**Product:** upright laboratory freezer for −30 °C, with one door and automatic defrost

**Who needs it and why**
- Clinical and research laboratories keep boxed samples and reagents at −30 °C.
- They want much storage on little floor, and no emptying to clear frost.

**Volume**
- 2,000 a year

**Storage**
- At least 600 L inside
- Four shelves, each carrying 40 kg, movable in steps of 30 mm or less
- Cryoboxes of 133 x 133 x 52 mm must stand steadily
- Shelves lift out without tools; surfaces are wiped with mild detergent or 70 % ethanol

**Cold**
- Holds −30 °C in rooms of up to 28 °C
- The room has no drain: the freezer gets rid of its own meltwater

**Door**
- Opens with a pull of 70 N at most; the handle withstands 220 N
- Opens to at least 105°, stays open for loading, and shuts itself when left ajar
- Locks with a key

**Size and moving**
- Rolls upright through a doorway 2,030 mm high and 810 mm wide
- At most 1,100 mm deep over everything that sticks out
- At most 180 kg empty
- Stands safely with the door open on a level floor, and with the door shut on a 10° slope

**Supply and connections**
- 115 V, 60 Hz, from a 20 A wall socket (NEMA 5-20)
- A logger's lead with a 22 mm connector must pass into the chamber
- Potential-free contact for the building's alarm

**Controls**
- Temperature readable and settable from the front; settings guarded by a key
- Alarm when the chamber is warm, the door stays open or the power fails

---

**Fitting 600 litres through a doorway**

The doorway fixes the height, so I start there. The chamber is 610 mm wide, 737 deep and 1,473 high: 662 L. Walls of 50.5 mm, 80 mm for castors and 358 mm for the refrigeration machine bring the top to 2,012 mm, or 2,016 over the screw heads. That leaves 14 mm.

The machine can sit below or above. Below, it would steady the freezer and simplify the drain. But the shelves would rise by 358 mm, from 282–1,044 mm above the floor to 640–1,402 mm, with boxes stacked on the top one near 1.8 m. I put it on the roof and accept a higher centre of mass.

Walls of 75 mm would add 49 mm to the height, so the chamber would have to shrink. They would save about 45 W. With rigid polyurethane at 0.023 W/mK, a mean area of 5.3 m² and 58 K across it, 50.5 mm leaks 0.023 × 5.3 × 58 / 0.0505 = 140 W. The two chamber fans add 50 W. With defrosts, gasket and door openings I estimate 240 W. That is within reach of one compressor, so I keep the shelf space.

**Cold without frost on the samples**

Cooled walls or shelves need no fans, but frost grows where the samples are, and melting it warms them. I hang a finned coil under the ceiling instead, inside an aluminium housing. Two fans in the sloping underside push air through the fins and down the back wall. The fins stand 7 mm apart to leave room for frost; the condenser, which stays dry, has them at 3.2 mm.

A bought 1 hp hermetic compressor runs on R-404A. The capillary, 0.8 mm in bore, should pass 11.5 kg/h; at 117 kJ/kg that is 370 W, so the compressor would run about two thirds of the time. This is an estimate until a cabinet has run. The capillary is soldered along the suction line, which cools the liquid on its way.

For defrost a 500 W heater hangs below the fins. Water runs down the housing's floor, which falls 2°, into a heated hose, out through the back wall, through a water trap and into a tray. An electric tray heater would draw more power. I lead the compressor's hot discharge pipe through the tray instead.

On the roof, air enters at the front of the top guard, crosses the condenser and leaves at the rear. A baffle keeps the warm side from the inlet. The rear cover stands 49 mm out and keeps the outlet off the wall.

**Cabinet and shelves**

At 2,000 a year, laser-cut and folded sheet suits the large pieces; it asks for laps, corner reliefs and holes clear of the bends. The outer shell is 0.8 mm steel, with a screwed-on back of 0.6 mm galvanised sheet, and the liner is 0.6 mm. Apart from that back, both are spot welded on 20 mm laps and then powder coated. Foam injected between them bonds the two. Extruded ABS strips join them round the opening, so no steel carries heat across, and a 30 W wire behind the front flange keeps dew off.

Thin sheet can't hold bolts, so 8 mm tapped plates are foamed in behind castors and hinges, and two 2 mm channel rails join the castor plates.

Four stainless uprights have slots at 25.4 mm pitch. They are turret punched. Their screws sit 5.5 mm beside the row, on 7 mm spacers: in the row, each of the two middle ones would take a slot's place, and the step there would grow to 76 mm. The clips, 32,000 a year, earn a blanking die. A shelf is a 10 mm wire frame with two cross rods and 27 wires of 3.5 mm, resistance welded. The frame is 586 mm wide and the uprights' screw heads leave only 584 between them, so they sit where a shelf can rise 12 mm before it meets them; the clips' noses ask for 5. At 21 mm pitch a cryobox stands on at least six wires. With 40 kg spread evenly, each cross rod brings up to 72 N to a side bar, and the bar's rear support takes 67 N of the two; 67 N × 212 mm / 98 mm³ = 145 MPa. The drawn steel wire yields near 300 MPa, and near 180 where welding softens it.

**A door that seals, yields and returns**

A compression latch would seal harder, but a door left ajar wouldn't latch itself. I use a magnetic gasket and a bought spring cartridge in the top hinge. The cartridge closes the door below 90° and holds it open beyond.

The magnet strips pull 30 N on each long side and 12 N on each short one. About the pivot that is 30 × 641.5 + 30 × 10.5 + 24 × 326 = 27,400 N mm. The cartridge adds 4,000. At the handle, 567 mm from the pivot, I need 55 N.

The handle is a 19 mm aluminium bar on two M6 bolts 510 mm apart, with a 3 mm steel plate behind the door's skin. At 220 N its stress is at most 220 × 510 / 4 / 673 = 42 MPa. A cam lock sits beside it; its cam swings out through the door's edge and ends 6 mm past the catch's web.

The door, about 18 kg, stands on an acetal bush over a 13.7 mm pin. A steel block under it meets the bottom bracket at 120°.

**Bought parts and order of assembly**

I buy compressor, fans, heaters, drier, locks, castors, hinge cartridge, probes and magnets. Bezel, sleeves, tray and bush are injection moulded, with draft and even walls. The refrigerant pipes are mostly bent by CNC, and torch brazed.

Shell and liner are welded and coated. Plates, rails, sleeves and strips go in, and the cabinet is foamed. Castors follow, then electrical box, coil and fan housing. The condensing unit is set on the roof, brazed and insulated; drain, uprights and shelves come next. The door is foamed bare, fitted out and hung. Side panels and header close the top. After charging and testing, the top guard and rear cover go on.

**Check against the brief**

- Inside volume: met, 662 L, of which the fan housing takes about 34.
- Shelves: 40 kg spread evenly is met for the wire by the sum above; clips and screws are to be tested. Steps are 25.4 mm all the way up, met. Boxes stand on six wires or more, met. Frames and clips lift out by hand, met.
- Cleaning: coated and stainless steel suit it; ethanol on the ABS strips is to be tested.
- −30 °C in a 28 °C room, and drying the meltwater: to be tested.
- Opening pull: 55 N, met for a door at rest. Just after shutting, cooling air sucks the door in; 25 Pa over 0.96 m² adds 14 N at the handle, nearly my whole margin. It can go higher: the drain's water trap, 58 mm deep, holds back over 500 Pa, and the model has no relief valve yet. One that opens below 25 Pa and can't ice up must be added. To be tested.
- Handle at 220 N: met in the bar, 42 MPa where 6063-T6 yields at about 170; its fixing to the door is to be tested.
- Swing: 120°, met. Holding open and self-closing rest on the cartridge, to be tested. The stop bears only 19 to 36 mm from the pivot, so 220 N on the open door becomes about 4.5 kN there; a slam test is needed.
- Door lock: met.
- Doorway: met, 2,016 mm high and 711 wide; a turned brake pedal can add 5 mm on a side.
- Depth: met, 961 mm from key to rear cover.
- Mass: about 157 kg, met, but only with light foam. The 0.25 m³ weighs 10 kg at 40 kg/m³; at four times that density the freezer would reach 187 kg and miss.
- Door open on the level: met while nobody pushes, missed under the push reckoned below. At 90° the door tips with 18 × 0.45 = 8 kg m, against 139 × 0.28 = 39 from the rest.
- 10° slope: I estimate tipping near 12°. That is thin, and to be tested.
- Supply: 900 + 75 + 40 W is about 9 A, met when running; starting is to be tested.
- Logger's lead: met, 25.4 mm bore; the rubber plug has no hole for a lead, so the gap round it must be packed.
- Temperature readable and settable: a display and three buttons are on the header's front; to be tested with the controller's software.
- Alarms and building contact: provided, to be tested.
- Key-guarded settings: to be tested. The key switch gives off, on and alarms armed; blocking the buttons is left to the controller's software.

Some weaknesses remain. A push of 250 N at the top, 2 m up, can tip the freezer: 500 N m against about 300 with the door open. Brackets must tie the cabinet's top to the wall before the door is unlocked; they have to be worked out for that push from any side, and undone whenever the freezer is moved. At the sides the gasket's face lies only 0.8 mm inside the steel flange's edge, so the door must hang true. The castors are rated at 120 kg. Loaded, the freezer puts about 80 kg on each on average, but rocking on two it would put 160, so it should be moved empty. Someone will still roll it loaded, but castors are usually chosen for three bearing out of four: (157 + 160) / 3 = 106 kg, within their rating. The key switch drops the relays, but only the plug cuts the mains. The alarm battery has no low-voltage cut-off and can be run flat; the control board must get one before release.

The model below still has no wall brackets. They need fixing points in the cabinet, whose thin back can't hold bolts, and a way to reach the wall screws behind it. I can't release the freezer until that is worked out: the brackets keep people safe.

design.py (build123d, millimetres) builds the pieces and their assembly, and ends with product, the parts list, where each made piece names the folder of its shop programs. Its other words: bodies: what moves as one, the first standing still; joins: how the copies of a body hold; joints: a tree, each at 0 in the pose drawn; stops: copies that meet at the end of a range; followers: pushed along until they touch; rolls: how it runs on the floor; order: each copy with the way it comes from, and how far; show: about six seconds of the product at work; along: threaded on before the wire is fixed; carries: the load of its use; yearly: how many are made in a year; spec: the ratings, loads, sizes and flows of such a product; harnesses: wires and cables with their ends, holds and runs, cut to length. Part 1 of 4:

FILE: design.py
"""Upright -30 C laboratory freezer, 659 L, with forced air and automatic defrost.

The door faces +x and is hinged at +y. The cabinet's front face is x = 0.
"""
from collections import namedtuple
from functools import cache
from math import radians, tan

from build123d import *


# Stock and holes
THIN, SKIN, SHEET, PLATE = 0.6, 0.8, 1, 6  # liner, shell, panels and brackets, hinges
LAP = 20  # flange for spot welds and screws
RELIEF = 2.5  # at the corners of folded boxes
LAP_HOLE = 12  # from a flange's heel to its screws
PILOT, CLEAR = 3.2, 5  # for 4.2 tapping screws
CLEAR_M6, CLEAR_M8 = 6.6, 9
STANDOFF_HOLE, STUD_HOLE, CLINCH_HOLE = 4.2, 4, 8.7  # self-clinching M3, M4 and M6

# Cabinet
WIDTH, HEIGHT, FLOOR_Z = 711, 2012, 80
ROOM_W, ROOM_D, ROOM_H = 610, 737, 1473
WALL = (WIDTH - ROOM_W) / 2
DEPTH, BODY_H = ROOM_D + WALL, ROOM_H + 2 * WALL
RIM = 47  # the steel flange that the gasket seals on
LINER_R, LINER_FRONT = 3, -38
LINER_BACK = -ROOM_D - THIN
BREAKER_D = 48
FRAME_HEATER_D, FRAME_HEATER_OUT, FRAME_HEATER_EXIT = 3, 18, (-30, 180)
SLEEVE_BORE, SLEEVE_D, SLEEVE_FLANGE, SLEEVE_WALL = 25.4, 30, 50, 2
DRAIN_Z, PORT_AT = 480, (150, 80)  # from the middle of the back wall
BACK_SCREWS = [(s * (WIDTH / 2 - LAP_HOLE), z) for s in (-1, 1) for z in (-750, -250, 250, 750)]
BLANK_D, BLANK_L, FILL_AT = 20, 5, (0, 0)  # plugged holes, and the one for the foam gun
FOAM_VENT, FOAM_VENTS = 2, [(y, z) for y in (-320, 320) for z in (-745, 0, 745)]
BEAD = 9  # of sealant in the liner's corners

FLIP = Rot(180, 0, 0)
FLOOR = Pos(0, 0, FLOOR_Z)
BODY = FLOOR * Pos(0, 0, BODY_H / 2)
ROOF = FLOOR * Pos(0, 0, BODY_H)
CEILING = BODY * Pos(0, 0, ROOM_H / 2)
FRONTWARD, LEFTWARD = Plane.YZ.location, Plane.XZ.location


def grid(us, vs):
    return [(u, v) for u in us for v in vs]


def span(size, middle=0):
    return middle - size / 2, middle + size / 2


def at(place, points, z=0, turn=Location()):
    return [place * Pos(u, v, z) * turn for u, v in points]


def point(place, *xyz):
    return tuple((place * Pos(*xyz)).position)


# Castors
CASTOR_AT = grid(span(630, -DEPTH / 2), span(600))
CASTOR_TOP, CASTOR_TOP_T, CASTOR_BOLTS = 70, 3, grid(span(50), span(50))
RAIL_L, RAIL_W, RAIL_H, RAIL_T, RAIL_INSET = 778, 116, 30, 2, 6
WHEEL_D, WHEEL_W, TRAIL = 60, 24, 20
AXLE = Pos(-TRAIL, 0, WHEEL_D / 2 - FLOOR_Z) * LEFTWARD

# Uprights, clips and shelves
UPRIGHT_W, UPRIGHT_D, UPRIGHT_T, STRIP_T = 25, 9.5, 1.5, 2
SLOT_PITCH, SLOT_L, SLOT_W, SLOT_COUNT = 25.4, 14, 2, 46
UPRIGHT_L, UPRIGHT_Z = SLOT_COUNT * SLOT_PITCH, 180
SIDE_UPRIGHT_X, REAR_UPRIGHT_Y = -120, 271
UPRIGHT_SCREWS, SCREW_ASIDE = (0.9, 15.9, 29.9, 44.9), 5.5  # in slot pitches, above a lifted shelf; beside the slots
UPRIGHT_HOLES = [(k * SLOT_PITCH, SCREW_ASIDE) for k in UPRIGHT_SCREWS]
SHELF_SLOTS = range(4, 35, 10)
CLIP_REACH, CLIP_NOTCH, CLIP_CORNER = 28, 1.8, 0.8
CLIP_OUTLINE = [(-6, 0), (-6, -12), (-CLIP_NOTCH, -12), (-CLIP_NOTCH, 0.6 - SLOT_L / 2), (0, 0.6 - SLOT_L / 2),
                (0, -SLOT_PITCH), (-5, -SLOT_PITCH), (-5, -SLOT_PITCH - 6), (0, -SLOT_PITCH - 6), (0, -38),
                (4, -38), (CLIP_REACH, -5), (CLIP_REACH, 5), (CLIP_REACH - 5, 5), (CLIP_REACH - 7, 0)]
SHELF_W, SHELF_D, SHELF_X = 576, 636, -400
SHELF_ROD, SHELF_WIRE, WIRE_PITCH, WIRE_COUNT, WELD_SINK = 10, 3.5, 21, 27, 0.03

# Door, from the middle of its inner face
GAP, DOOR_T, DOOR_H, DOOR_LEFT, DOOR_RIGHT = 12, 42, 1554, -325, 349
THRUST = 3  # the flange of the bush, on which the door stands
DOOR = FLOOR * Pos(GAP, 0, THRUST + DOOR_H / 2)
SEAL_W, SEAL_H = 631, 1520  # the gasket's middle line
GROOVE_W, GROOVE_D, RETAINER_T = 8.6, 8, 1
FACE_SQUEEZE, WING_SQUEEZE = 0.2, 1.2  # the shut door takes a ninth off the gasket's free height
MAGNET_W, MAGNET_T = 10, 3
MAGNET_AT = (0, GAP + FACE_SQUEEZE - 0.7 - MAGNET_T / 2)
HANDLE_Y, HANDLE_L, HANDLE_OUT, HANDLE_D, HANDLE_R = -241, 510, 47.5, 19, 28
HANDLE_SCREWS = grid([HANDLE_Y], span(HANDLE_L))
HANDLE_THREAD, HANDLE_DRILLED = 12, 17  # M6
LOCK_Y, LOCK_D, LOCK_FLATS, LOCK_L = -291, 19, 16, 17  # 19 mm cam lock hole
CAM_L, CAM_W, CAM_T, CAM_SQUARE = 46, 19, 4, 7
BACKING_T = 3  # behind handle and lock
CAM_X = DOOR_T - LOCK_L - CAM_T / 2
LOCK_ROOM = ((DOOR_T - 29, DOOR_T - SKIN - BACKING_T), (DOOR_LEFT + SKIN, LOCK_Y + 24), (-CAM_L - 11, 24))
HATCH, HATCH_R, HATCH_AT = (29, 63), 10, (LOCK_Y, -17)  # in the liner, behind the lock
HATCH_COVER_AT = (LOCK_Y + 4, HATCH_AT[1])
HATCH_SCREWS = grid(HATCH_COVER_AT[:1], span(90, HATCH_AT[1]))
DOOR_FILL_AT, DOOR_VENTS = (DOOR_T / 2, 0), grid([DOOR_T / 2], (-300, 150))
CATCH_Y, CATCH_T, CATCH_H, CATCH_D = DOOR_LEFT - 4, 2, 66, 44
COVER_D, COVER_H, COVER_W, COVER_WALL = 47, 73, 26, 2
COVER_EDGE = Plane.YZ.rotated((0, 1, 0))
CATCH_SCREWS, COVER_SCREWS = grid([-343], span(44)), grid([18], span(40))

# Hinges, from the pivot
PIVOT = (GAP + DOOR_T / 2, 326)
DOOR_PIVOT = Pos(PIVOT[0] - GAP, PIVOT[1])
SWING = 120
PIN_D, PIN_L, BUSH_D, HUB_SQUARE, NOSE_R = 14, 26, 20, 10, 17
PIN_PROFILE = [(PIN_D - 2.3, -PIN_L - PLATE), (PIN_D - 0.3, 1 - PIN_L - PLATE), (PIN_D - 0.3, 0), (22, 0), (22, 2.5), (21, 3)]
HINGE_BOLTS = [(-47, -6), (-47, -66), (-64, -36)]
CASTOR_THREADS = {8: CASTOR_BOLTS + [point(Pos(PIVOT) * Pos(CASTOR_AT[-1]).inverse(), *p)[:2] for p in HINGE_BOLTS]}
CARTRIDGE_L, CARTRIDGE_SCREWS = 150, grid([0], (-45, -80))
HUB_RISE = BODY_H - THRUST - DOOR_H
HUB_ENDS, HUB_FLOAT = (HUB_RISE, HUB_RISE + PLATE - 0.3), 2  # the hub slides in the cartridge
STOP_FACE, STOP_ANGLE, STOP_T, STOP_L = (19, 36), -65, 8, 154  # the radii between which it bears
STOP_BOLTS = grid([0], (-62, -140))
DOOR_THREADS = {8: STOP_BOLTS, 6: CARTRIDGE_SCREWS}

# Machine housing and header
TOP_H = HEIGHT - FLOOR_Z - BODY_H
PANEL_H = TOP_H - SHEET
FLANGE_Y = WIDTH / 2 - LAP_HOLE
PANEL_SCREWS = (-300, 0, 300)  # along the flanges, from the middle
HEADER_SCREWS, GUARD_SCREWS = span(240), span(180)
VENT_L, VENT_W, VENT_PITCH = 80, 8, (12, 92)
VENTS_ACROSS, INLET_ROWS, OUTLET_ROWS = 7, 8, 17
NOTCH_W, NOTCH_H, GUARD_GAP = 26, 50, 2
HEADER_D, HEADER_R = 92, 28
HEADER = ROOF * Pos(0, 0, PANEL_H / 2)
BADGE_W, BADGE_H, BADGE_T, BADGE_AT = 142, 60, 4, (-253, 97)
SOUND_HOLES = grid((30, 40, 50), (200, 210, 220, 230))  # under the buzzer
DOOR_SWITCH_AT, DOOR_SWITCH_SCREWS = (13, 30), grid([0], span(64))
STRIKER_X, STRIKER_SCREWS = 30, grid([13], span(50))
STRIKER = Pos(STRIKER_X - GAP, DOOR_SWITCH_AT[1], DOOR_H / 2)
PLUNGER = Pos(Z=-7) * FRONTWARD
PLUNGER_OUT = STRIKER_X - DOOR_SWITCH_AT[0]

# Control panel, from its middle on the header's face
CONTROLS_AT = (146, -99)
CONTROLS = HEADER * FRONTWARD * Pos(*CONTROLS_AT, HEADER_D)
BEZEL_W, BEZEL_H, BEZEL_T, BEZEL_RIM, BEZEL_WALL = 296, 92, 8, 15, 1.8
BEZEL_SCREWS = grid(span(220), span(BEZEL_H - BEZEL_RIM))
OVERLAY, OVERLAY_R, OVERLAY_T = (BEZEL_W - 2 * BEZEL_RIM - 1, BEZEL_H - 2 * BEZEL_RIM - 1), 11.5, 0.25
FILM_T, FILM_SPAN = 0.15, 13  # it flexes freely over each button
KEY_AT, DIGITS_AT, BAR_AT = (-116, -8), (12, 0), (-25, -4)
KEY_SWITCH_L = 32
DIGITS, BAR = (50, 20), (5, 38)
WINDOW, WINDOW_AT = (76, 50), (5, -3)
BUTTONS, BUTTON_D, BUTTON_TRAVEL = grid([62], (16, 0, -16)), 7, 0.3
CONTROL_BOARD, CONTROL_BOARD_X, CONTROL_HOLES = (150, 68), 15, grid(span(130), span(48))
CONTROL_SOCKETS = [(8, -29), (-70, -4), (-52, -29), (-24, -29), (31, -27), (-38, -29)]
BOARD_T, BOARD_R, STANDOFF_L = 2, 2, 10

# Coils: tubes run along z in the order in which they are joined
TUBE_D, TUBE_WALL, TUBE_PITCH, TUBE_OUT, SOCKET = 9.5, 0.7, 32, 15, 8
SMALL_PIPE, LARGE_PIPE, BRAZE_GAP = (8, 0.8), (12, 1.2), 0.1
COIL_PLATE_T = 1.5


class Coil(namedtuple("Coil", "tubes width height count pitch fin")):
    @property
    def length(self):
        return (self.count - 1) * self.pitch + self.fin


def serpentine(rows, each):
    return [((i - (rows - 1) / 2) * TUBE_PITCH, ((each - 1) / 2 - j) * TUBE_PITCH * (-1) ** i)
            for i in range(rows) for j in range(each)]


EVAP = Coil(serpentine(4, 3), 128, 120, 60, 7, 0.3)
COND = Coil([(-v, -u) for u, v in serpentine(8, 2)], 64, 256, 80, 3.2, 0.2)
FIN_FLANGE = 24
EVAP_X, EVAP_DROP, EVAP_PLATE_W = -497, 62, 200
CEILING_ROWS = span(EVAP.length + 2 * LAP_HOLE)
EVAP_SCREWS = grid(span(EVAP_PLATE_W - 16, EVAP_X), CEILING_ROWS)
HEATER_D, HEATER_AT, HEATER_SCREW, HEATER_BOOT = 8, grid(span(2 * TUBE_PITCH), [-65]), (0, -52), (-25, -8)
COIL_PROBE_AT = (0, -TUBE_PITCH / 2)
THERMOSTAT_AT, THERMOSTAT_SCREWS, COIL_EARTH_AT = (78, -40), grid([0], span(28)), (78, 5)
UNIT_Y, COND_X, COMPRESSOR_X = -50, -180, -490
BAFFLE_X, BAFFLE_BUSHES = -124, grid((-300, 180, 270), [20])
BAFFLE_SCREWS = grid([BAFFLE_X + LAP_HOLE], (-230, 0, 230))
BASE_X, BASE_W, BASE_H, BASE_T = (-630, BAFFLE_X - 1), 320, 18, 2
BASE_ROWS = span(BASE_W + 2 * LAP_HOLE, UNIT_Y)
BASE_SCREWS = grid((-600, -375, -150), BASE_ROWS)
COND_RISE, COND_PLATE_W, SHROUD_X, SHROUD_SCREWS = 133, 110, -75, grid([-45], span(180))
SHROUD_W = COND.length + 2 * (COIL_PLATE_T + SHEET)
COND_SCREWS = grid(span(COND_PLATE_W - 20, COND_X), span(COND.length + 2 * LAP_HOLE, UNIT_Y))
MOUNTS, MOUNT_H = grid(span(220), span(150)), 20
STUB_X, STUB_Y, STUB_Z = 40, -100, 130
EVAPORATOR = CEILING * Pos(EVAP_X, EVAP.length / 2, -EVAP_DROP) * LEFTWARD
CONDENSER = Pos(COND_X, UNIT_Y + COND.length / 2, BASE_H + COND_RISE) * LEFTWARD  # on the roof
COMPRESSOR = Pos(COMPRESSOR_X, UNIT_Y, BASE_H + MOUNT_H)  # on the roof

# Fan housing, from the ceiling
HOUSING_W, HOUSING_T, HOUSING_FRONT, HOUSING_FACE = 560, 1.2, -110, 68
SLOPE, SLOPE_L, FALL, PAN_L = 17, 245, 2, 256
FAN_DECK = Pos(HOUSING_FRONT, 0, -HOUSING_FACE) * Rot(Y=-SLOPE)
PAN = Pos(point(FAN_DECK, -SLOPE_L, 0)) * Rot(Y=-FALL)
HOUSING_REAR = point(PAN, -PAN_L, 0)[0]
HOUSING_SECTION = [(HOUSING_REAR, 0), point(PAN, -PAN_L, 0)[::2], point(PAN, 0, 0)[::2],
                   (HOUSING_FRONT, -HOUSING_FACE), (HOUSING_FRONT, 0)]
SPIGOT, SPIGOT_ENDS = PAN * Pos(20 - PAN_L, 0), (-25, HOUSING_T)
FAN_AT, FAN_SIZE, FAN_T, FAN_BORE = grid([-130], span(274)), 180, 65, 172
FAN_SCREWS, FAN_GUARD_WIRE = grid(span(153), span(153)), 1.6
FAN_LEAD = (-60, FAN_SIZE / 2, FAN_T / 2)
FACE_SCREWS = grid((-240, -145, -60, 10), [-LAP_HOLE])
HANGER_SCREWS = grid([HOUSING_FRONT - HOUSING_T - LAP_HOLE], CEILING_ROWS)
HOUSING_SCREWS = grid([HOUSING_REAR - LAP_HOLE], CEILING_ROWS)
HOUSING_EARTH = (-228, 256)
DAM_L, DAM_H, DAM_GAP, DAM_X = 198, 22, 12, (-86.5, -219)  # before and behind the fins
DRAIN_FALL, TRAP_TOP, TRAP_BOTTOM = 5, -332, -400
DRAIN_MOUTH = Pos(LINER_BACK + SLEEVE_WALL, 0, DRAIN_Z - ROOM_H / 2)
DRAIN = DRAIN_MOUTH * Rot(Y=-DRAIN_FALL)
DRAIN_LEAD_D, DRAIN_LEAD_Z = 5.4, 9.2
PROBE_X, PROBE_Z, PROBE_SCREWS = -665, 490, grid([0], (25, 60))
PROBE_TOP = 80

# Pipes: corners of the middle line, bend radius, diameter, wall; from the roof
Bent = namedtuple("Bent", "corners radius d wall", defaults=[0])
RISER_Y, RISER_TOP = -262, 58
OUTLET_X, INLET_X = EVAP_X + EVAP.tubes[0][0], EVAP_X + EVAP.tubes[-1][0]
ROOF_SLEEVES = [(OUTLET_X, RISER_Y), (INLET_X, RISER_Y), (-370, 250), (PROBE_X, -275), (-370, RISER_Y)]
CAPILLARY_D, CAPILLARY_BORE = 2, 0.8  # passes 11.5 kg/h from 45 C to -40 C
SUCTION_Z, SUCTION_LOOP, SUCTION_R = 290, (-360, 120), 24
REDUCER_BORE = CAPILLARY_D + BRAZE_GAP
REDUCER_PROFILE = [(TUBE_D - 1, -SOCKET), (TUBE_D, 0.5 - SOCKET), (TUBE_D, 0), (12, 0), (12, 2.5), (11, 3)]
LIQUID_L, DRIER_L, ACCUMULATOR_L = 30, 110, 140
VESSEL_SLEEVE_L = RISER_TOP + ACCUMULATOR_L + LAP - 2 * SOCKET - SLEEVE_WALL  # down to the roof sleeve's flange
LIQUID_LINE = CONDENSER * Pos(*COND.tubes[-1], COND.length + TUBE_OUT - SOCKET)
DRIER = LIQUID_LINE * Pos(Z=LIQUID_L - SOCKET + DRIER_L) * FLIP
TRAY_L, TRAY_W, TRAY_H, TRAY_WALL, TRAY_Y, TRAY_Z = 380, 45, 70, 2, -75, -480
TRAY_X = -DEPTH - THIN - TRAY_W / 2
TRAY_SCREWS = grid((-130, 58), [TRAY_H + 12])
LOOP_Y, LOOP_RISE, PIPE_CLIP_Z, PIPE_CLIP_SCREW = (-240, -40), 36, -250, (15, 0)
REAR_W, REAR_D, REAR_T, REAR_Z = 400, 49, 1.2, (TRAY_Z - 20, 64)
REAR_SCREWS = grid(span(REAR_W + 2 * LAP_HOLE, TRAY_Y), (-470, -255, -40))

# Electrical box, from the middle of its floor
BOX_AT, BOX_L, BOX_W, BOX_H = (-620, 240), 330, 180, 70
BOX = ROOF * Pos(BOX_AT)
BOX_SCREWS, LID_SCREWS = [(-145, -58), (147, 12)], grid([0], span(BOX_W - 2 * LAP_HOLE))
POWER_BOARD, POWER_AT, POWER_HOLES = (190, 100), (35, 18), grid(span(178), span(88))
FUSE_AT, FUSE_PEGS = (-23.5, -20), grid(span(10), span(10))
VOLTS, TERMINAL_X, TERMINAL_Y, POWER_LINK = 115, (-76, -48, -20, 5, 45, 62.5), -40, (76, 43.5)
EARTH_STUDS, ROOF_EARTH = [(-125, -35), (-45, -72), (148, -22)], ROOF * Pos(-345, 150)
GLAND_AT, FRONT_BUSHES, SIDE_BUSHES, BUSH_HOLE = (45, 35), [(-60, 18), (50, 35)], [(-5, 25), (-80, 44)], 22
ALARM_AT, ALARM_HOLE, ALARM_L, DRAIN_LEAD_Y = (70, 32), (10, 26), 12, 50
NOTCHES = (*LOOP_Y, DRAIN_LEAD_Y, BOX_AT[1] + GLAND_AT[0], BOX_AT[1] + ALARM_AT[0])
CORD_D, TIE_H = 9.5, 5
BATTERY, BATTERY_AT, STRAP_SCREWS = (50, 102, 15), (-54, 60), grid(span(50 + 2 * LAP_HOLE), [0])


# Features that many pieces share
def block(x, y, z, mode=Mode.ADD):
    with Locations((x[0], y[0], z[0])):
        Box(x[1] - x[0], y[1] - y[0], z[1] - z[0], align=Align.MIN, mode=mode)


def rod(d, ends, points=((0, 0),), plane=Plane.XY, mode=Mode.ADD, flats=None):
    with BuildSketch(plane.offset(ends[0])) as section, Locations(*points):
        Circle(d / 2)
        if flats:
            Rectangle(flats, d, mode=Mode.INTERSECT)
    extrude(section.sketch, ends[1] - ends[0], mode=mode)


def drill(d, ends, points=((0, 0),), plane=Plane.XY, flats=None):
    rod(d, ends, points, plane, Mode.SUBTRACT, flats)


def pad(size, radius, ends, centre=(0, 0), plane=Plane.XY, mode=Mode.ADD, taper=0):
    with BuildSketch(plane.offset(ends[0])) as section, Locations(centre):
        RectangleRounded(*size, radius)
    extrude(section.sketch, ends[1] - ends[0], taper=taper, mode=mode)


def window(size, radius, ends, centre=(0, 0), plane=Plane.XY, taper=0):
    pad(size, radius, ends, centre, plane, Mode.SUBTRACT, taper)


def hexagon(flats, ends, mode=Mode.ADD):
    with BuildSketch(Plane.XY.offset(ends[0])) as section:
        RegularPolygon(flats / 2, 6, major_radius=False)
    extrude(section.sketch, ends[1] - ends[0], mode=mode)


def turned(*profile):
    """A round body about z, from (diameter, z) corners."""
    with BuildSketch(Plane.XZ) as section:
        Polygon([(d / 2, z) for d, z in profile], align=None)
    revolve(section.sketch, Axis.Z)


def round_part(*profile):
    with BuildPart() as part:
        turned(*profile)
    return part.part


def screw_bosses(points, mouth, root):
    """Cored and drafted, for 2.9 tapping screws."""
    draft = (root - mouth) / 50
    boss = round_part((2.4, mouth), (5.8, mouth), (5.8 + draft, root), (2.4 - draft, root))
    with Locations(points):
        add(boss)


def fold(plane, corners, ends, t=SHEET, radius=None):
    """Folded sheet that lies to the left of the line through the corners."""
    near = [Vector(c) for c in corners]
    left = [Vector(0, 0, 1).cross(b - a).normalized() for a, b in zip(near, near[1:])]
    far = [p + (m + n) * t / (1 + m.dot(n)) for p, m, n in zip(near, left[:1] + left, left + left[-1:])]
    with BuildSketch(plane.offset(ends[0])) as section:
        Polygon(near + far[::-1], align=None)
        for m, n, p, q in zip(left, left[1:], near[1:], far[1:]):
            for corner, extra in zip((q, p) if m.cross(n).Z > 0 else (p, q), (0, t)):
                fillet(section.vertices().sort_by_distance(corner)[0], (radius or t) + extra)
    extrude(section.sketch, ends[1] - ends[0], dir=plane.z_dir)


def channel(plane, sides, height, ends, t=SHEET, radius=None):
    fold(plane, [(sides[0], height), (sides[0], 0), (sides[1], 0), (sides[1], height)], ends, t, radius)


def open_box(length, width, height):
    channel(Plane.XZ, span(length), height, span(width - 2 * RELIEF))
    channel(Plane.YZ, span(width), height, span(length - 2 * RELIEF - SHEET))


def mitred(section, length):
    """A profile along z whose length is measured at x = 0 and grows toward +x."""
    with BuildPart() as strip:
        extrude(section, length / 2 + LAP, both=True)
        for s in (-1, 1):
            split(bisect_by=Plane((0, 0, s * length / 2), z_dir=(1, 0, -s)))
    return strip.part


def frame(place, width, height):
    """The places of a mitred frame's two long and two short strips."""
    return [[place * Rot(X=turn + a) * Plane((0, reach / 2, 0), (0, 1, 0), (0, 0, -1)).location
             for a in (0, 180)] for turn, reach in ((0, width), (90, height))]


def bent(stock):
    p = [Vector(c) for c in stock.corners]
    with BuildPart() as piece:
        with BuildLine():
            end = p[0]
            for a, b, c in zip(p, p[1:], p[2:]):
                before, after = (b - a).normalized(), (c - b).normalized()
                back = stock.radius * tan(radians(before.get_angle(after) / 2))
                if (b - end).length > back + 0.01:
                    Line(end, b - before * back)
                end = b + after * back
                TangentArc(b - before * back, end, tangent=before)
            Line(end, p[-1])
        with BuildSketch(Plane(p[0], z_dir=p[1] - p[0])):
            Circle(stock.d / 2)
            if stock.wall:
                Circle(stock.d / 2 - stock.wall, mode=Mode.SUBTRACT)
        sweep()
    return piece.part


def u_bend(width, leg, *stock):
    return Bent([(-width / 2, 0, 0), (-width / 2, 0, leg), (width / 2, 0, leg), (width / 2, 0, 0)], *stock)


# Shell: lapped, spot welded and painted as one
def shell_side(screws):
    with BuildPart() as side:
        y = WIDTH / 2
        fold(Plane.XY, [(-DEPTH, LAP - y), (-DEPTH, -y), (0, -y), (0, RIM - y)], span(BODY_H), SKIN)
        drill(PILOT, (-DEPTH, SKIN - DEPTH), BACK_SCREWS, Plane.YZ)
        if screws:
            drill(CLEAR_M6, (-SKIN, 0), screws, Plane.YZ)
    return side.part


@cache
def make_left_wall():
    return shell_side([(y, z + (DOOR.position - BODY.position).Z) for y, z in CATCH_SCREWS])


@cache
def make_right_wall():
    return shell_side([])


def shell_pan():
    fold(Plane.XZ, [(-DEPTH, LAP), (-DEPTH, 0), (0, 0), (0, RIM)], span(WIDTH - 2 * RIM), SKIN)
    channel(Plane.YZ, span(WIDTH - 2 * SKIN), LAP, span(DEPTH - 2 * RELIEF, -DEPTH / 2), SKIN)
    drill(CLEAR_M8, (0, SKIN), HINGE_BOLTS, Plane(Pos(PIVOT)))


@cache
def make_floor():
    with BuildPart() as floor:
        shell_pan()
        for castor in CASTOR_AT:
            drill(CLEAR_M8, (0, SKIN), CASTOR_BOLTS, Plane(Pos(castor)))
    return floor.part


@cache
def make_roof():
    with BuildPart() as roof:
        shell_pan()
        drill(SLEEVE_D + 0.6, (0, SKIN), ROOF_SLEEVES)
        drill(10, (0, SKIN), [FRAME_HEATER_EXIT])
        for centre, screws in (((0, 0), BASE_SCREWS + BAFFLE_SCREWS), (BOX_AT, BOX_SCREWS), (BATTERY_AT, STRAP_SCREWS),
                               ((-DEPTH / 2, 0), grid(PANEL_SCREWS, span(2 * FLANGE_Y)))):
            drill(PILOT, (0, SKIN), screws, Plane(Pos(centre)))
        mirror(about=Plane.XY, mode=Mode.REPLACE)
    return roof.part


@cache
def make_back():
    with BuildPart() as back:
        pad((WIDTH - 4, BODY_H - 4), 2, (-THIN, 0))
        drill(CLEAR, (-THIN, 0), BACK_SCREWS)
        drill(SLEEVE_D + 0.6, (-THIN, 0), [(0, DRAIN_Z), PORT_AT])
        drill(PILOT, (-THIN, 0), TRAY_SCREWS, Plane(Pos(TRAY_Y, BODY_H / 2 + TRAY_Z)))
        drill(PILOT, (-THIN, 0), grid(LOOP_Y, [BODY_H / 2 + PIPE_CLIP_Z]), Plane(Pos(PIPE_CLIP_SCREW)))
        drill(PILOT, (-THIN, 0), REAR_SCREWS, Plane(Pos(Y=BODY_H / 2)))
        drill(BLANK_D, (-THIN, 0), [FILL_AT])
        drill(FOAM_VENT, (-THIN, 0), FOAM_VENTS)
    return back.part


@cache
def make_base_rail():  # the castors' bolts clamp it to the floor
    with BuildPart() as rail:
        channel(Plane.YZ, span(RAIL_W, CASTOR_AT[-1][1] - RAIL_INSET), RAIL_H, span(RAIL_L, -DEPTH / 2), RAIL_T)
        drill(CLEAR_M8, (0, RAIL_T), CASTOR_BOLTS, Plane(Pos(CASTOR_AT[1])))
        drill(CLEAR_M8, (0, RAIL_T), CASTOR_THREADS[8], Plane(Pos(CASTOR_AT[3])))
    return rail.part


def tapped_plate(size, centre, threads, bore=0):  # as thick as its largest thread, and foamed in
    with BuildPart() as plate:
        through = (0, max(threads))
        pad(size, 3, through, centre)
        for d, holes in threads.items():
            drill(d, through, holes)
        if bore:
            drill(bore, through)
    return plate.part


@cache
def make_castor_plate():
    return tapped_plate((148, 104), (0, -RAIL_INSET), CASTOR_THREADS)


@cache
def make_hinge_plate():
    return tapped_plate((38, 96), (-57, -40), {8: HINGE_BOLTS})


@cache
def make_catch_plate():
    return tapped_plate((18, CATCH_H), (CATCH_SCREWS[0][0], 0), {6: CATCH_SCREWS})


@cache
def make_door_plate():
    return tapped_plate((37, 172), (0, -68), DOOR_THREADS, BUSH_D)


def backing_strip(screws):  # foamed in behind a row of tapping screws
    with BuildPart() as strip:
        row = sorted({x for x, _ in screws})
        pad((row[-1] - row[0] + UPRIGHT_W, UPRIGHT_W), 2, (0, STRIP_T), ((row[0] + row[-1]) / 2, 0))
        drill(3.5, (0, STRIP_T), grid(row, [0]))
    return strip.part


@cache
def make_upright_backing():
    return backing_strip(UPRIGHT_HOLES)


@cache
def make_ceiling_backing():
    return backing_strip(EVAP_SCREWS + HANGER_SCREWS + HOUSING_SCREWS)


@cache
def make_roof_backing():
    return backing_strip(BASE_SCREWS)


# Liner: lapped, spot welded and painted as one
def upright_screws(u):
    return [(u, UPRIGHT_Z - BODY.position.Z + k * SLOT_PITCH) for k in UPRIGHT_SCREWS]


def liner_side(aside):
    y = ROOM_W / 2 + THIN
    fold(Plane.XY, [(LINER_BACK, LAP - y), (LINER_BACK, -y), (LINER_FRONT, -y)],
         span(ROOM_H - 2 * LINER_R), THIN, LINER_R)
    drill(PILOT, (0, y), upright_screws(SIDE_UPRIGHT_X + aside), Plane.XZ)


@cache
def make_left_liner():
    with BuildPart() as side:
        liner_side(-SCREW_ASIDE)
        drill(PILOT, (0, WIDTH), PROBE_SCREWS, Plane(LEFTWARD * Pos(PROBE_X, PROBE_Z)))
    return side.part


@cache
def make_right_liner():
    with BuildPart() as side:
        liner_side(SCREW_ASIDE)
        mirror(about=Plane.XZ, mode=Mode.REPLACE)
    return side.part


def liner_pan():
    fold(Plane.XZ, [(LINER_BACK, LAP), (LINER_BACK, 0), (LINER_FRONT, 0)],
         span(ROOM_W + 2 * (THIN - LAP)), THIN, LINER_R)
    channel(Plane.YZ, span(ROOM_W + 4 * THIN), LAP, (LINER_R + 1 - ROOM_D, -BREAKER_D), THIN, LINER_R)
    for y in span(ROOM_W - LAP - 2):
        block((LINER_BACK, LINER_R + 1 - ROOM_D), span(14, y), (0, THIN))


@cache
def make_liner_floor():
    with BuildPart() as floor:
        liner_pan()
    return floor.part


@cache
def make_liner_ceiling():
    with BuildPart() as ceiling:
        liner_pan()
        drill(SLEEVE_D + 0.6, (0, THIN), ROOF_SLEEVES)
        drill(PILOT, (0, THIN), EVAP_SCREWS + HANGER_SCREWS + HOUSING_SCREWS)
        mirror(about=Plane.XY, mode=Mode.REPLACE)
    return ceiling.part


@cache
def make_liner_back():
    with BuildPart() as back:
        pad((ROOM_W + 6, ROOM_H + 6), 2, (-THIN, 0))
        drill(SLEEVE_D + 0.6, (-THIN, 0), [(0, DRAIN_Z), PORT_AT])
        drill(PILOT, (-THIN, 0), upright_screws(SCREW_ASIDE - REAR_UPRIGHT_Y) + upright_screws(SCREW_ASIDE + REAR_UPRIGHT_Y))
    return back.part


def make_liner_sealant():  # covers the laps and the corner reliefs
    with BuildPart() as room:
        block((-ROOM_D, 0), span(ROOM_W), span(ROOM_H))
        chamfer(room.edges(), BEAD)
    with BuildPart() as bead:
        block((-ROOM_D, -BREAKER_D), span(ROOM_W), span(ROOM_H))
        chamfer(bead.edges().filter_by_position(Axis.X, -ROOM_D, -BREAKER_D - 1), LINER_R)
        add(room.part, mode=Mode.SUBTRACT)
    return bead.part


def breaker_section():
    """A groove for the liner's edge, and a lip that lies behind the shell's flange."""
    with BuildSketch() as section:
        Polygon((1, 0), (1, LINER_FRONT + 2), (-2, LINER_FRONT + 2), (-2, -BREAKER_D), (0, -BREAKER_D),
                (0, LINER_FRONT), (1, LINER_FRONT), (1, -BREAKER_D), (3, -BREAKER_D), (3, -3), (12, -3),
                (12, -SKIN), (WALL - RIM, -SKIN), (WALL - RIM, 0), align=None)
    return section.sketch


@cache
def make_side_breaker():
    return mitred(breaker_section(), ROOM_H)


@cache
def make_cross_breaker():
    return mitred(breaker_section(), ROOM_W)


@cache
def make_frame_heater():  # a round wire on foil, drawn square
    with BuildPart() as heater:
        w, h, d = ROOM_W + 2 * FRAME_HEATER_OUT, ROOM_H + 2 * FRAME_HEATER_OUT, FRAME_HEATER_D
        x, y = FRAME_HEATER_EXIT
        pad((w + d, h + d), 12, (-SKIN - d, -SKIN), plane=Plane.YZ)
        window((w - d, h - d), 12 - d, (-SKIN - d, -SKIN), plane=Plane.YZ)
        block((x, -SKIN), span(2 * d, y), span(d, h / 2))
        rod(10, ((h - d) / 2, BODY_H / 2 + 6), [FRAME_HEATER_EXIT])
    return heater.part


@cache
def make_sleeve():  # lines each way through the wall; 25.4 mm access port
    with BuildPart() as sleeve:
        turned((SLEEVE_BORE + 1, SLEEVE_WALL), (SLEEVE_FLANGE - 0.1, SLEEVE_WALL), (SLEEVE_FLANGE, 0),
               (SLEEVE_D, 0), (SLEEVE_D - 1, -WALL), (SLEEVE_BORE, -WALL))
    return sleeve.part


def bung(bore):
    with BuildPart() as stopper:
        turned((bore, 0), (SLEEVE_BORE + 3, 0), (SLEEVE_BORE + 0.6, -LAP), (bore, -LAP))
    return stopper.part


def make_pipe_bung():  # closes the drain's sleeve from outside
    with BuildPart() as stopper:
        outside = -WALL - SLEEVE_WALL
        rod(SLEEVE_BORE + 0.8, (outside, outside + LAP), plane=Plane(DRAIN_MOUTH * FRONTWARD))
        drill(LARGE_PIPE[0] - 0.4, (-DEPTH, 0), plane=Plane(DRAIN * FRONTWARD))
        drill(DRAIN_LEAD_D - 0.2, (-DEPTH, 0), [(0, DRAIN_LEAD_Z)], Plane(DRAIN_MOUTH * FRONTWARD))
    return stopper.part


def make_wire_bung():
    return bung(6)


def make_blanking_plug():
    d = BLANK_D
    return round_part((0, 1), (d + 4, 1), (d + 4, 0), (d, 0), (d, -SKIN), (d + 0.8, -SKIN), (d - 1, -BLANK_L),
                      (d - 2.4, -BLANK_L), (d - 2.4, 0), (0, 0))


def make_lead_bung():
    return bung(4)


def make_port_plug():  # hollow, with a sealing bead and a rim to pull on
    with BuildPart() as plug:
        d = SLEEVE_BORE
        turned((0, -LAP), (d - 2, -LAP), (d, -12), (d + 1.4, -10), (d + 1.4, -8), (d + 0.4, -7), (d + 0.6, 0),
               (d + 4, 0), (d + 4, 8), (d + 14, 9), (d + 14, 12), (d - 2, 12), (d - 4.5, 3 - LAP), (0, 3 - LAP))
    return plug.part


# Places of all that stands in the foaming fixture
BACK = BODY * FRONTWARD * Pos(Z=-DEPTH)
INNER_BACK = BODY * FRONTWARD * Pos(Z=LINER_BACK)
LINER_FLOOR, LINER_CEILING = (BODY * Pos(Z=z) for z in span(ROOM_H + 2 * THIN))
SIDE_BREAKERS, CROSS_BREAKERS = frame(BODY, ROOM_W, ROOM_H)
RAILS = [FLOOR * Pos(-DEPTH, 0, SKIN) * Rot(Z=180), FLOOR * Pos(Z=SKIN)]
CASTOR_PLATES = [p * Rot(Z=a) for p, a in zip(at(FLOOR, CASTOR_AT, SKIN + RAIL_T), (180, 0) * 2)]
HINGE_PLATE = ROOF * Pos(*PIVOT, -SKIN - 8)
CEILING_BACKINGS = at(LINER_CEILING, grid([0], CEILING_ROWS))
ROOF_BACKINGS = at(ROOF, grid([0], BASE_ROWS), -SKIN - STRIP_T)
UPRIGHTS = [*[Plane((LINER_BACK + UPRIGHT_D, y, UPRIGHT_Z), (0, 0, 1), (-1, 0, 0)).location
              for y in span(2 * REAR_UPRIGHT_Y)],
            *[Plane((SIDE_UPRIGHT_X, y, UPRIGHT_Z), (0, 0, 1), (0, y, 0)).location
              for y in span(ROOM_W - 2 * UPRIGHT_D)]]
UPRIGHT_BACKINGS = [upright * Pos(0, SCREW_ASIDE, UPRIGHT_D + THIN) for upright in UPRIGHTS]
CATCH = DOOR * Pos(X=-GAP)
CATCH_PLATE = CATCH * FRONTWARD * Pos(Z=-SKIN - PLATE)
PORT = BACK * Pos(*PORT_AT, -THIN) * FLIP
SLEEVES = [*at(ROOF, ROOF_SLEEVES), INNER_BACK * Pos(0, DRAIN_Z), PORT]


def cabinet_inserts():
    return [BODY * make_left_wall(), BODY * FLIP * make_right_wall(), FLOOR * make_floor(),
            ROOF * make_roof(), BACK * make_back(), BODY * make_left_liner(), BODY * make_right_liner(),
            LINER_FLOOR * make_liner_floor(), LINER_CEILING * make_liner_ceiling(),
            INNER_BACK * make_liner_back(), BODY * make_frame_heater(), CATCH_PLATE * make_catch_plate(),
            *SIDE_BREAKERS * make_side_breaker(), *CROSS_BREAKERS * make_cross_breaker(),
            *CASTOR_PLATES * make_castor_plate(), HINGE_PLATE * make_hinge_plate(), *SLEEVES * make_sleeve(),
            *UPRIGHT_BACKINGS * make_upright_backing(), *RAILS * make_base_rail(),
            *CEILING_BACKINGS * make_ceiling_backing(), *ROOF_BACKINGS * make_roof_backing()]


def make_cabinet_foam():  # rigid polyurethane, injected between shell and liner
    with BuildPart() as foam:
        block((-DEPTH, -SKIN), span(WIDTH - 2 * SKIN), span(BODY_H - 2 * SKIN))
        chamfer(foam.edges(), 3)
        block((LINER_BACK, 0), span(ROOM_W + 2 * THIN), span(ROOM_H + 2 * THIN), Mode.SUBTRACT)
        block((-BREAKER_D, 0), span(ROOM_W + 6), span(ROOM_H + 6), Mode.SUBTRACT)
        add([BODY.inverse() * part for part in cabinet_inserts()], mode=Mode.SUBTRACT)
    return foam.solids().sort_by(SortBy.VOLUME)[-1]


# Castors
def make_castor_top():
    with BuildPart() as top:
        pad((CASTOR_TOP, CASTOR_TOP), 6, (-CASTOR_TOP_T, 0))
        drill(CLEAR_M8, (-CASTOR_TOP_T, 0), CASTOR_BOLTS)
        turned((0, 0), (44, 0), (44, -9), (12, -9), (12, -13.1), (20, -13.1), (20, -16), (0, -16))
    return top.part


def make_castor_fork():
    with BuildPart() as fork:
        x, _, z = AXLE.position
        with BuildSketch(Plane.XZ):
            Polygon((20, -9), (-24, -9), (x - 11, z - 9), (x + 7, z - 9), align=None)
        extrude(amount=WHEEL_W / 2 + 3, both=True)
        block(span(WHEEL_D * 2), span(WHEEL_W + 0.6), (-FLOOR_Z, -13), Mode.SUBTRACT)
        rod(48, (-13, -9))
        drill(12.2, (-13, -9))
        rod(8, span(WHEEL_W + 16), plane=Plane(AXLE))
        for s in (-1, 1):
            rod(13, span(3, s * (WHEEL_W / 2 + 7.2)), plane=Plane(AXLE))
    return fork.part


def make_castor_wheel():
    with BuildPart() as wheel:
        rod(WHEEL_D, span(WHEEL_W))
        fillet(wheel.edges().filter_by(GeomType.CIRCLE), 3)
        drill(8.2, span(WHEEL_W))
    return wheel.part


def make_brake_pedal():  # rocks on the axle and cams the fork against the hub
    with BuildPart() as pedal:
        pad((64, 16), 3, (0, 2.5))
        for x in span(48):
            block(span(16, x), (5.5, 8), (0, 16))
        drill(8.2, (0, 2.5))
    return pedal.part


# Uprights and shelves
def make_upright():
    with BuildPart() as upright:
        ends = span(UPRIGHT_L, (UPRIGHT_L - SLOT_PITCH) / 2)
        channel(Plane.YZ, span(UPRIGHT_W), UPRIGHT_D, ends, UPRIGHT_T)
        drill(CLEAR, (0, UPRIGHT_T), UPRIGHT_HOLES)
        with BuildSketch():
            with Locations([(k * SLOT_PITCH, 0) for k in range(SLOT_COUNT)]):
                Rectangle(SLOT_L, SLOT_W)
        extrude(amount=UPRIGHT_T, mode=Mode.SUBTRACT)
    return upright.part


def make_shelf_clip():  # hooks into one slot; its tongue in the next keeps it upright
    with BuildPart() as clip:
        with BuildSketch() as blank:
            Polygon(CLIP_OUTLINE, align=None)
            fillet(blank.vertices(), CLIP_CORNER)
        extrude(amount=UPRIGHT_T / 2, both=True)
    return clip.part


SHELF_FRAME = Bent([(-SHELF_D / 2, -WIRE_PITCH / 2 - 0.2), (-SHELF_D / 2, -SHELF_W / 2),
                    (SHELF_D / 2, -SHELF_W / 2), (SHELF_D / 2, SHELF_W / 2), (-SHELF_D / 2, SHELF_W / 2),
                    (-SHELF_D / 2, -WIRE_PITCH / 2)], 16, SHELF_ROD)


def make_shelf_frame():  # its ends are butt welded, and are drawn 0.2 apart
    return bent(SHELF_FRAME)


def make_shelf_rod():
    with BuildPart() as cross_rod:
        rod(SHELF_ROD, span(SHELF_W - SHELF_ROD))
    return cross_rod.part


def make_shelf_wire():
    with BuildPart() as wire:
        rod(SHELF_WIRE, span(SHELF_D + 4))
    return wire.part


# Door
def make_door_pan():
    with BuildPart() as pan:
        y = (SEAL_W + GROOVE_W) / 2
        fold(Plane.XY, [(0, -y), (0, DOOR_LEFT), (DOOR_T, DOOR_LEFT), (DOOR_T, DOOR_RIGHT), (0, DOOR_RIGHT),
                        (0, y)], span(DOOR_H), SKIN)
        drill(CLEAR_M6, (GROOVE_D, DOOR_T), HANDLE_SCREWS, Plane.YZ)
        drill(LOCK_D + 0.4, (GROOVE_D, DOOR_T), [(LOCK_Y, 0)], Plane.YZ, LOCK_FLATS + 0.4)
        window((CAM_T + 3, 46), 1, (0, WIDTH), (CAM_X, -10), Plane.XZ)
    return pan.part


def door_cap(screws, hole):
    """A channel that is spot welded into the end of the pan."""
    x, y, z = DOOR_T - SKIN, (SEAL_W + GROOVE_W) / 2 - 0.3, -DOOR_H / 2
    fold(Plane.XZ, [(0, -(SEAL_H + GROOVE_W) / 2), (0, z), (x, z), (x, z + LAP)],
         (2 * SKIN - DOOR_RIGHT, -2 * SKIN - DOOR_LEFT), SKIN)
    for corner in ((DOOR_LEFT, -y), (y, DOOR_RIGHT)):
        block((0, RELIEF), corner, span(DOOR_H), Mode.SUBTRACT)
    drill(BUSH_D + 1, span(DOOR_H), plane=Plane(DOOR_PIVOT))
    drill(hole, span(DOOR_H), screws, Plane(DOOR_PIVOT))


def make_door_foot():
    with BuildPart() as cap:
        door_cap(STOP_BOLTS, CLEAR_M8)
        drill(BLANK_D, span(DOOR_H), [DOOR_FILL_AT])
    return cap.part


def make_door_head():
    with BuildPart() as cap:
        door_cap(CARTRIDGE_SCREWS, CLEAR_M6)
        drill(FOAM_VENT, span(DOOR_H), DOOR_VENTS)
        mirror(about=Plane.XY, mode=Mode.REPLACE)
        drill(PILOT, (-SKIN, 0), STRIKER_SCREWS, Plane(STRIKER))
    return cap.part


def make_door_liner():  # the groove round it takes the retainers and breaks the heat path
    with BuildPart() as liner:
        pad((SEAL_W - GROOVE_W, SEAL_H - GROOVE_W), 2, (0, THIN))
        drill(BLANK_D, (0, THIN), HANDLE_SCREWS)
        window(HATCH, HATCH_R, (0, THIN), HATCH_AT)
        drill(PILOT, (0, THIN), HATCH_SCREWS)
    return liner.part


def make_hatch_cover():
    with BuildPart() as cover:
        pad((40, 106), 4, (-THIN, 0), HATCH_COVER_AT)
        drill(CLEAR, (-THIN, 0), HATCH_SCREWS)
    return cover.part


def make_hatch_pad():
    with BuildPart() as filler:
        pad([size - 0.6 for size in HATCH], HATCH_R, (0, 12), HATCH_AT)
    return filler.part


@cache
def make_backing_plate():
    with BuildPart() as plate:
        through, lock = (-BACKING_T, 0), LOCK_Y - HANDLE_Y
        pad((50, HANDLE_L + 60), 3, through)
        pad((78, 120), 3, through, (lock + 8, 0))
        drill(CLEAR_M6, through, grid([0], span(HANDLE_L)))
        drill(LOCK_D + 0.6, through, [(lock, 0)])
    return plate.part


def make_lock_box():  # taped on all round, it keeps the foam from the cam
    with BuildPart() as cup:
        (x0, x1), (y0, y1), (z0, z1) = LOCK_ROOM
        fold(Plane.XZ, [(x1, z1), (x0, z1), (x0, z0), (x1, z0)], (3 * SHEET - y1, -y0))
        fold(Plane.XY, [(x1, y1), (x0, y1), (x0, y0)], (z0 + 3 * SHEET, z1 - 3 * SHEET))
        block((x0 + 3 * SHEET, x1), (y1 - SHEET, y1), (z0, z1))
        for z in (z0, z1 - SHEET):
            block((x0 + 3 * SHEET, x1), (y0, y1 - SHEET - 0.3), (z, z + SHEET))
        window(HATCH, HATCH_R, (x0, x0 + SHEET), HATCH_AT, Plane.YZ)
    return cup.part


DOOR_PLATES = [DOOR_PIVOT * Pos(Z=z) for z in (SKIN - DOOR_H / 2, DOOR_H / 2 - SKIN - max(DOOR_THREADS))]
HANDLE_PLATE = FRONTWARD * Pos(HANDLE_Y, 0, DOOR_T - SKIN)
HANDLE_BOLTS = at(FRONTWARD, HANDLE_SCREWS, DOOR_T - SKIN - BACKING_T, FLIP)


def door_pockets(mode):
    """The ways in to the handle's bolts and to the lock."""
    rod(BLANK_D, (0, LOCK_ROOM[0][1]), HANDLE_SCREWS, Plane.YZ, mode)
    pad(HATCH, HATCH_R, (0, LOCK_ROOM[0][0] + SHEET), HATCH_AT, Plane.YZ, mode)


def make_door_foam():  # rigid polyurethane
    with BuildPart() as foam:
        block((SKIN, DOOR_T - SKIN), (DOOR_LEFT + SKIN, DOOR_RIGHT - SKIN), span(DOOR_H - 2 * SKIN))
        chamfer(foam.edges(), 1.5)
        block((0, GROOVE_D), span(SEAL_W + GROOVE_W), span(SEAL_H + GROOVE_W), Mode.SUBTRACT)
        block((THIN, GROOVE_D), span(SEAL_W - GROOVE_W), span(SEAL_H - GROOVE_W))
        block((LOCK_ROOM[0][0], DOOR_T), (DOOR_LEFT, LOCK_ROOM[1][1]), LOCK_ROOM[2], Mode.SUBTRACT)
        drill(BUSH_D, (DOOR_H / 2 - CARTRIDGE_L, DOOR_H / 2), plane=Plane(DOOR_PIVOT))
        drill(BUSH_D, (-DOOR_H / 2, PIN_L + 2 - DOOR_H / 2), plane=Plane(DOOR_PIVOT))
        door_pockets(Mode.SUBTRACT)
        add([HANDLE_PLATE * make_backing_plate(), *DOOR_PLATES * make_door_plate()], mode=Mode.SUBTRACT)
    return foam.solids().sort_by(SortBy.VOLUME)[-1]


def symmetric(half, mode=Mode.ADD):
    return Polygon(half + [(-x, y) for x, y in reversed(half)], align=None, mode=mode)


def retainer_section():  # its lips hold the gasket's dart
    with BuildSketch() as section:
        x = GROOVE_W / 2 - 0.3
        symmetric([(x, 0.5 - GROOVE_D), (x, 0), (8, 0), (8, RETAINER_T)])
        symmetric([(3, 1.5 - GROOVE_D), (3, -0.5), (2, -0.5), (2, RETAINER_T)], Mode.SUBTRACT)
    return section.sketch


def make_side_retainer():
    return mitred(retainer_section(), SEAL_H)


def make_cross_retainer():
    return mitred(retainer_section(), SEAL_W)

def gasket_section():
    """A dart, two wings that it stands on, a bellows thin enough for the magnets to close, and a pocket for them."""
    tip, top = RETAINER_T - WING_SQUEEZE, GAP + FACE_SQUEEZE
    neck = top - MAGNET_T - 1.8
    with BuildSketch() as section:
        symmetric([(0.6, -6), (2.8, -2.6), (2.8, -1.6), (1.5, -1.6), (1.5, 1.6), (7.5, tip), (7.5, tip + 0.6), (3, 1.8),
                   (3, 2.9), (8.5, 3.9), (8.5, 5.8), (3, 6.8), (3, neck), (6.2, neck), (6.2, top)])
        symmetric([(2, 3.3), (7.9, 4.4), (7.9, 5.3), (2, 6.4)], Mode.SUBTRACT)
        symmetric([(0.4, -4.5), (1.4, -3.2), (1.4, -2.6)], Mode.SUBTRACT)
        with Locations(MAGNET_AT):
            Rectangle(MAGNET_W + 0.4, MAGNET_T + 0.2, mode=Mode.SUBTRACT)
    return section.sketch


def make_side_gasket():
    return mitred(gasket_section(), SEAL_H)


def make_cross_gasket():
    return mitred(gasket_section(), SEAL_W)


def magnet_strip(length):
    with BuildSketch() as section, Locations(MAGNET_AT):
        Rectangle(MAGNET_W, MAGNET_T)
    return mitred(section.sketch, length)


def make_side_magnet():
    return magnet_strip(SEAL_H)


def make_cross_magnet():
    return magnet_strip(SEAL_W)


HANDLE = u_bend(HANDLE_L, HANDLE_OUT, HANDLE_R, HANDLE_D)


def make_handle():
    with BuildPart() as handle:
        add(bent(HANDLE))
        hole = round_part((0, 0), (6, 0), (6, HANDLE_THREAD), (5, HANDLE_THREAD), (5, HANDLE_DRILLED - 1.5),
                          (0, HANDLE_DRILLED))
        with Locations(grid(span(HANDLE_L), [0])):
            add(hole, mode=Mode.SUBTRACT)
    return handle.part


def lock_body(head_d, length):
    with BuildPart() as body:
        turned((0, 0), (head_d, 0), (head_d, 1.5), (head_d - 6, 4), (0, 4))
        rod(LOCK_D, (-length, 0), flats=LOCK_FLATS)
        drill(12.1, (-LOCK_L, 4))
        drill(14.1, (2, 4))
    return body.part


def make_lock_body():
    return lock_body(23, LOCK_L - 0.1)


def make_lock_plug():  # its key is kept by the user and isn't drawn
    with BuildPart() as plug:
        turned((0, 4), (14, 4), (14, 2), (12, 2), (12, -LOCK_L), (0, -LOCK_L))
        block(span(CAM_SQUARE), span(CAM_SQUARE), (0.2 - LOCK_L - CAM_T, -LOCK_L))
        drill(4, (-LOCK_L - CAM_T, 8 - LOCK_L))
        block(span(2), span(8), (-7, 4), Mode.SUBTRACT)
    return plug.part


def make_lock_nut():
    with BuildPart() as nut:
        hexagon(22, (-3, 0))
        drill(LOCK_D, (-3, 0))
    return nut.part


def make_lock_cam():
    with BuildPart() as cam:
        with BuildSketch():
            with Locations((0, (CAM_W / 2 - CAM_L) / 2)):
                SlotCenterToCenter(CAM_L - CAM_W / 2, CAM_W, rotation=90)
            Circle(12)
            Rectangle(CAM_SQUARE + 0.3, CAM_SQUARE + 0.3, mode=Mode.SUBTRACT)
        extrude(amount=-CAM_T)
    return cam.part


def make_catch():
    with BuildPart() as catch:
        fold(Plane.XY, [(CATCH_D, CATCH_Y), (0, CATCH_Y), (0, CATCH_Y - 22)], span(CATCH_H), CATCH_T)
        drill(CLEAR_M6, (0, CATCH_T), CATCH_SCREWS, Plane.YZ)
        drill(3.4, (0, WIDTH), COVER_SCREWS, Plane.XZ)
        window((CAM_T + 3, 42), 1, (0, WIDTH), (GAP + CAM_X, -8), Plane.XZ)
    return catch.part


def cover_hollow(mode):
    pad((2 * (COVER_D - COVER_WALL), COVER_H - 2 * COVER_WALL), 3, (0, COVER_W - COVER_WALL), mode=mode, taper=1)


def make_catch_cover():  # open toward the door and the cabinet
    with BuildPart() as cover:
        pad((2 * COVER_D, COVER_H), 5, (0, COVER_W), taper=1)
        fillet(cover.edges().group_by(Axis.Z)[-1], 3)
        cover_hollow(Mode.SUBTRACT)
        split(bisect_by=COVER_EDGE)
        screw_bosses(COVER_SCREWS, CATCH_T, COVER_W - COVER_WALL)
    return cover.part


# Hinges
def hinge_leaf(throat, shoulder):
    with BuildSketch() as outline:
        Polygon((-76, -86), (-30, -86), throat, (0, 0), *shoulder, align=None)
        fillet(outline.vertices().filter_by(lambda v: v.X < -NOSE_R), 4)
        Circle(NOSE_R)
    extrude(outline.sketch, PLATE)
    drill(CLEAR_M8, (0, PLATE), HINGE_BOLTS)


def make_top_bracket():
    with BuildPart() as bracket:
        hinge_leaf((8, -12), [(0, 6), (-76, 6)])
        block(span(HUB_SQUARE + 0.3), span(HUB_SQUARE + 0.3), (0, PLATE), Mode.SUBTRACT)
    return bracket.part


def stop_face(swing):
    return [point(Rot(Z=STOP_ANGLE + swing), r, 0)[:2] for r in STOP_FACE]


def make_bottom_bracket():  # its shoulder meets the stop block at the end of the swing
    with BuildPart() as bracket:
        _, tip = stop_face(SWING)
        hinge_leaf((-20, -14), [tip, (-76, tip[1])])
        drill(PIN_D, (0, PLATE))
    return bracket.part


def make_stop_block():  # its bolts clamp the door's foot to the plate inside
    with BuildPart() as stop:
        root, (x, y) = stop_face(0)
        with BuildSketch() as outline:
            Polygon((x, y), root, (-x, -22), (-x, -STOP_L), (x, -STOP_L), align=None)
            fillet(outline.vertices().filter_by(lambda v: v.X < 0 or v.Y < 2 * y), 4)
        extrude(amount=-STOP_T)
        drill(8.4, (-STOP_T, 0), STOP_BOLTS)
    return stop.part


def make_pivot_pin():  # its head is welded under the bracket
    with BuildPart() as pin:
        turned((0, -PIN_L - PLATE), *PIN_PROFILE, (0, 3))
    return pin.part


def make_pivot_bush():
    with BuildPart() as bush:
        turned((PIN_D + 0.4, -THRUST), (28, -THRUST), (28, 0), (BUSH_D + 0.1, 0), (BUSH_D + 0.1, PLATE),
               (BUSH_D - 1, PIN_L + 2), (0, PIN_L + 2), (0, PIN_L - 1), (PIN_D - 0.1, PIN_L - 1))
    return bush.part


def make_cartridge():
    with BuildPart() as cartridge:
        pad((30, 106), 8, (0, 3), (0, -38))
        rod(BUSH_D - 0.5, (-CARTRIDGE_L, 0))
        drill(PIN_D + 0.1, (-40 - HUB_FLOAT, 3))
        drill(CLEAR_M6, (0, 3), CARTRIDGE_SCREWS)
    return cartridge.part
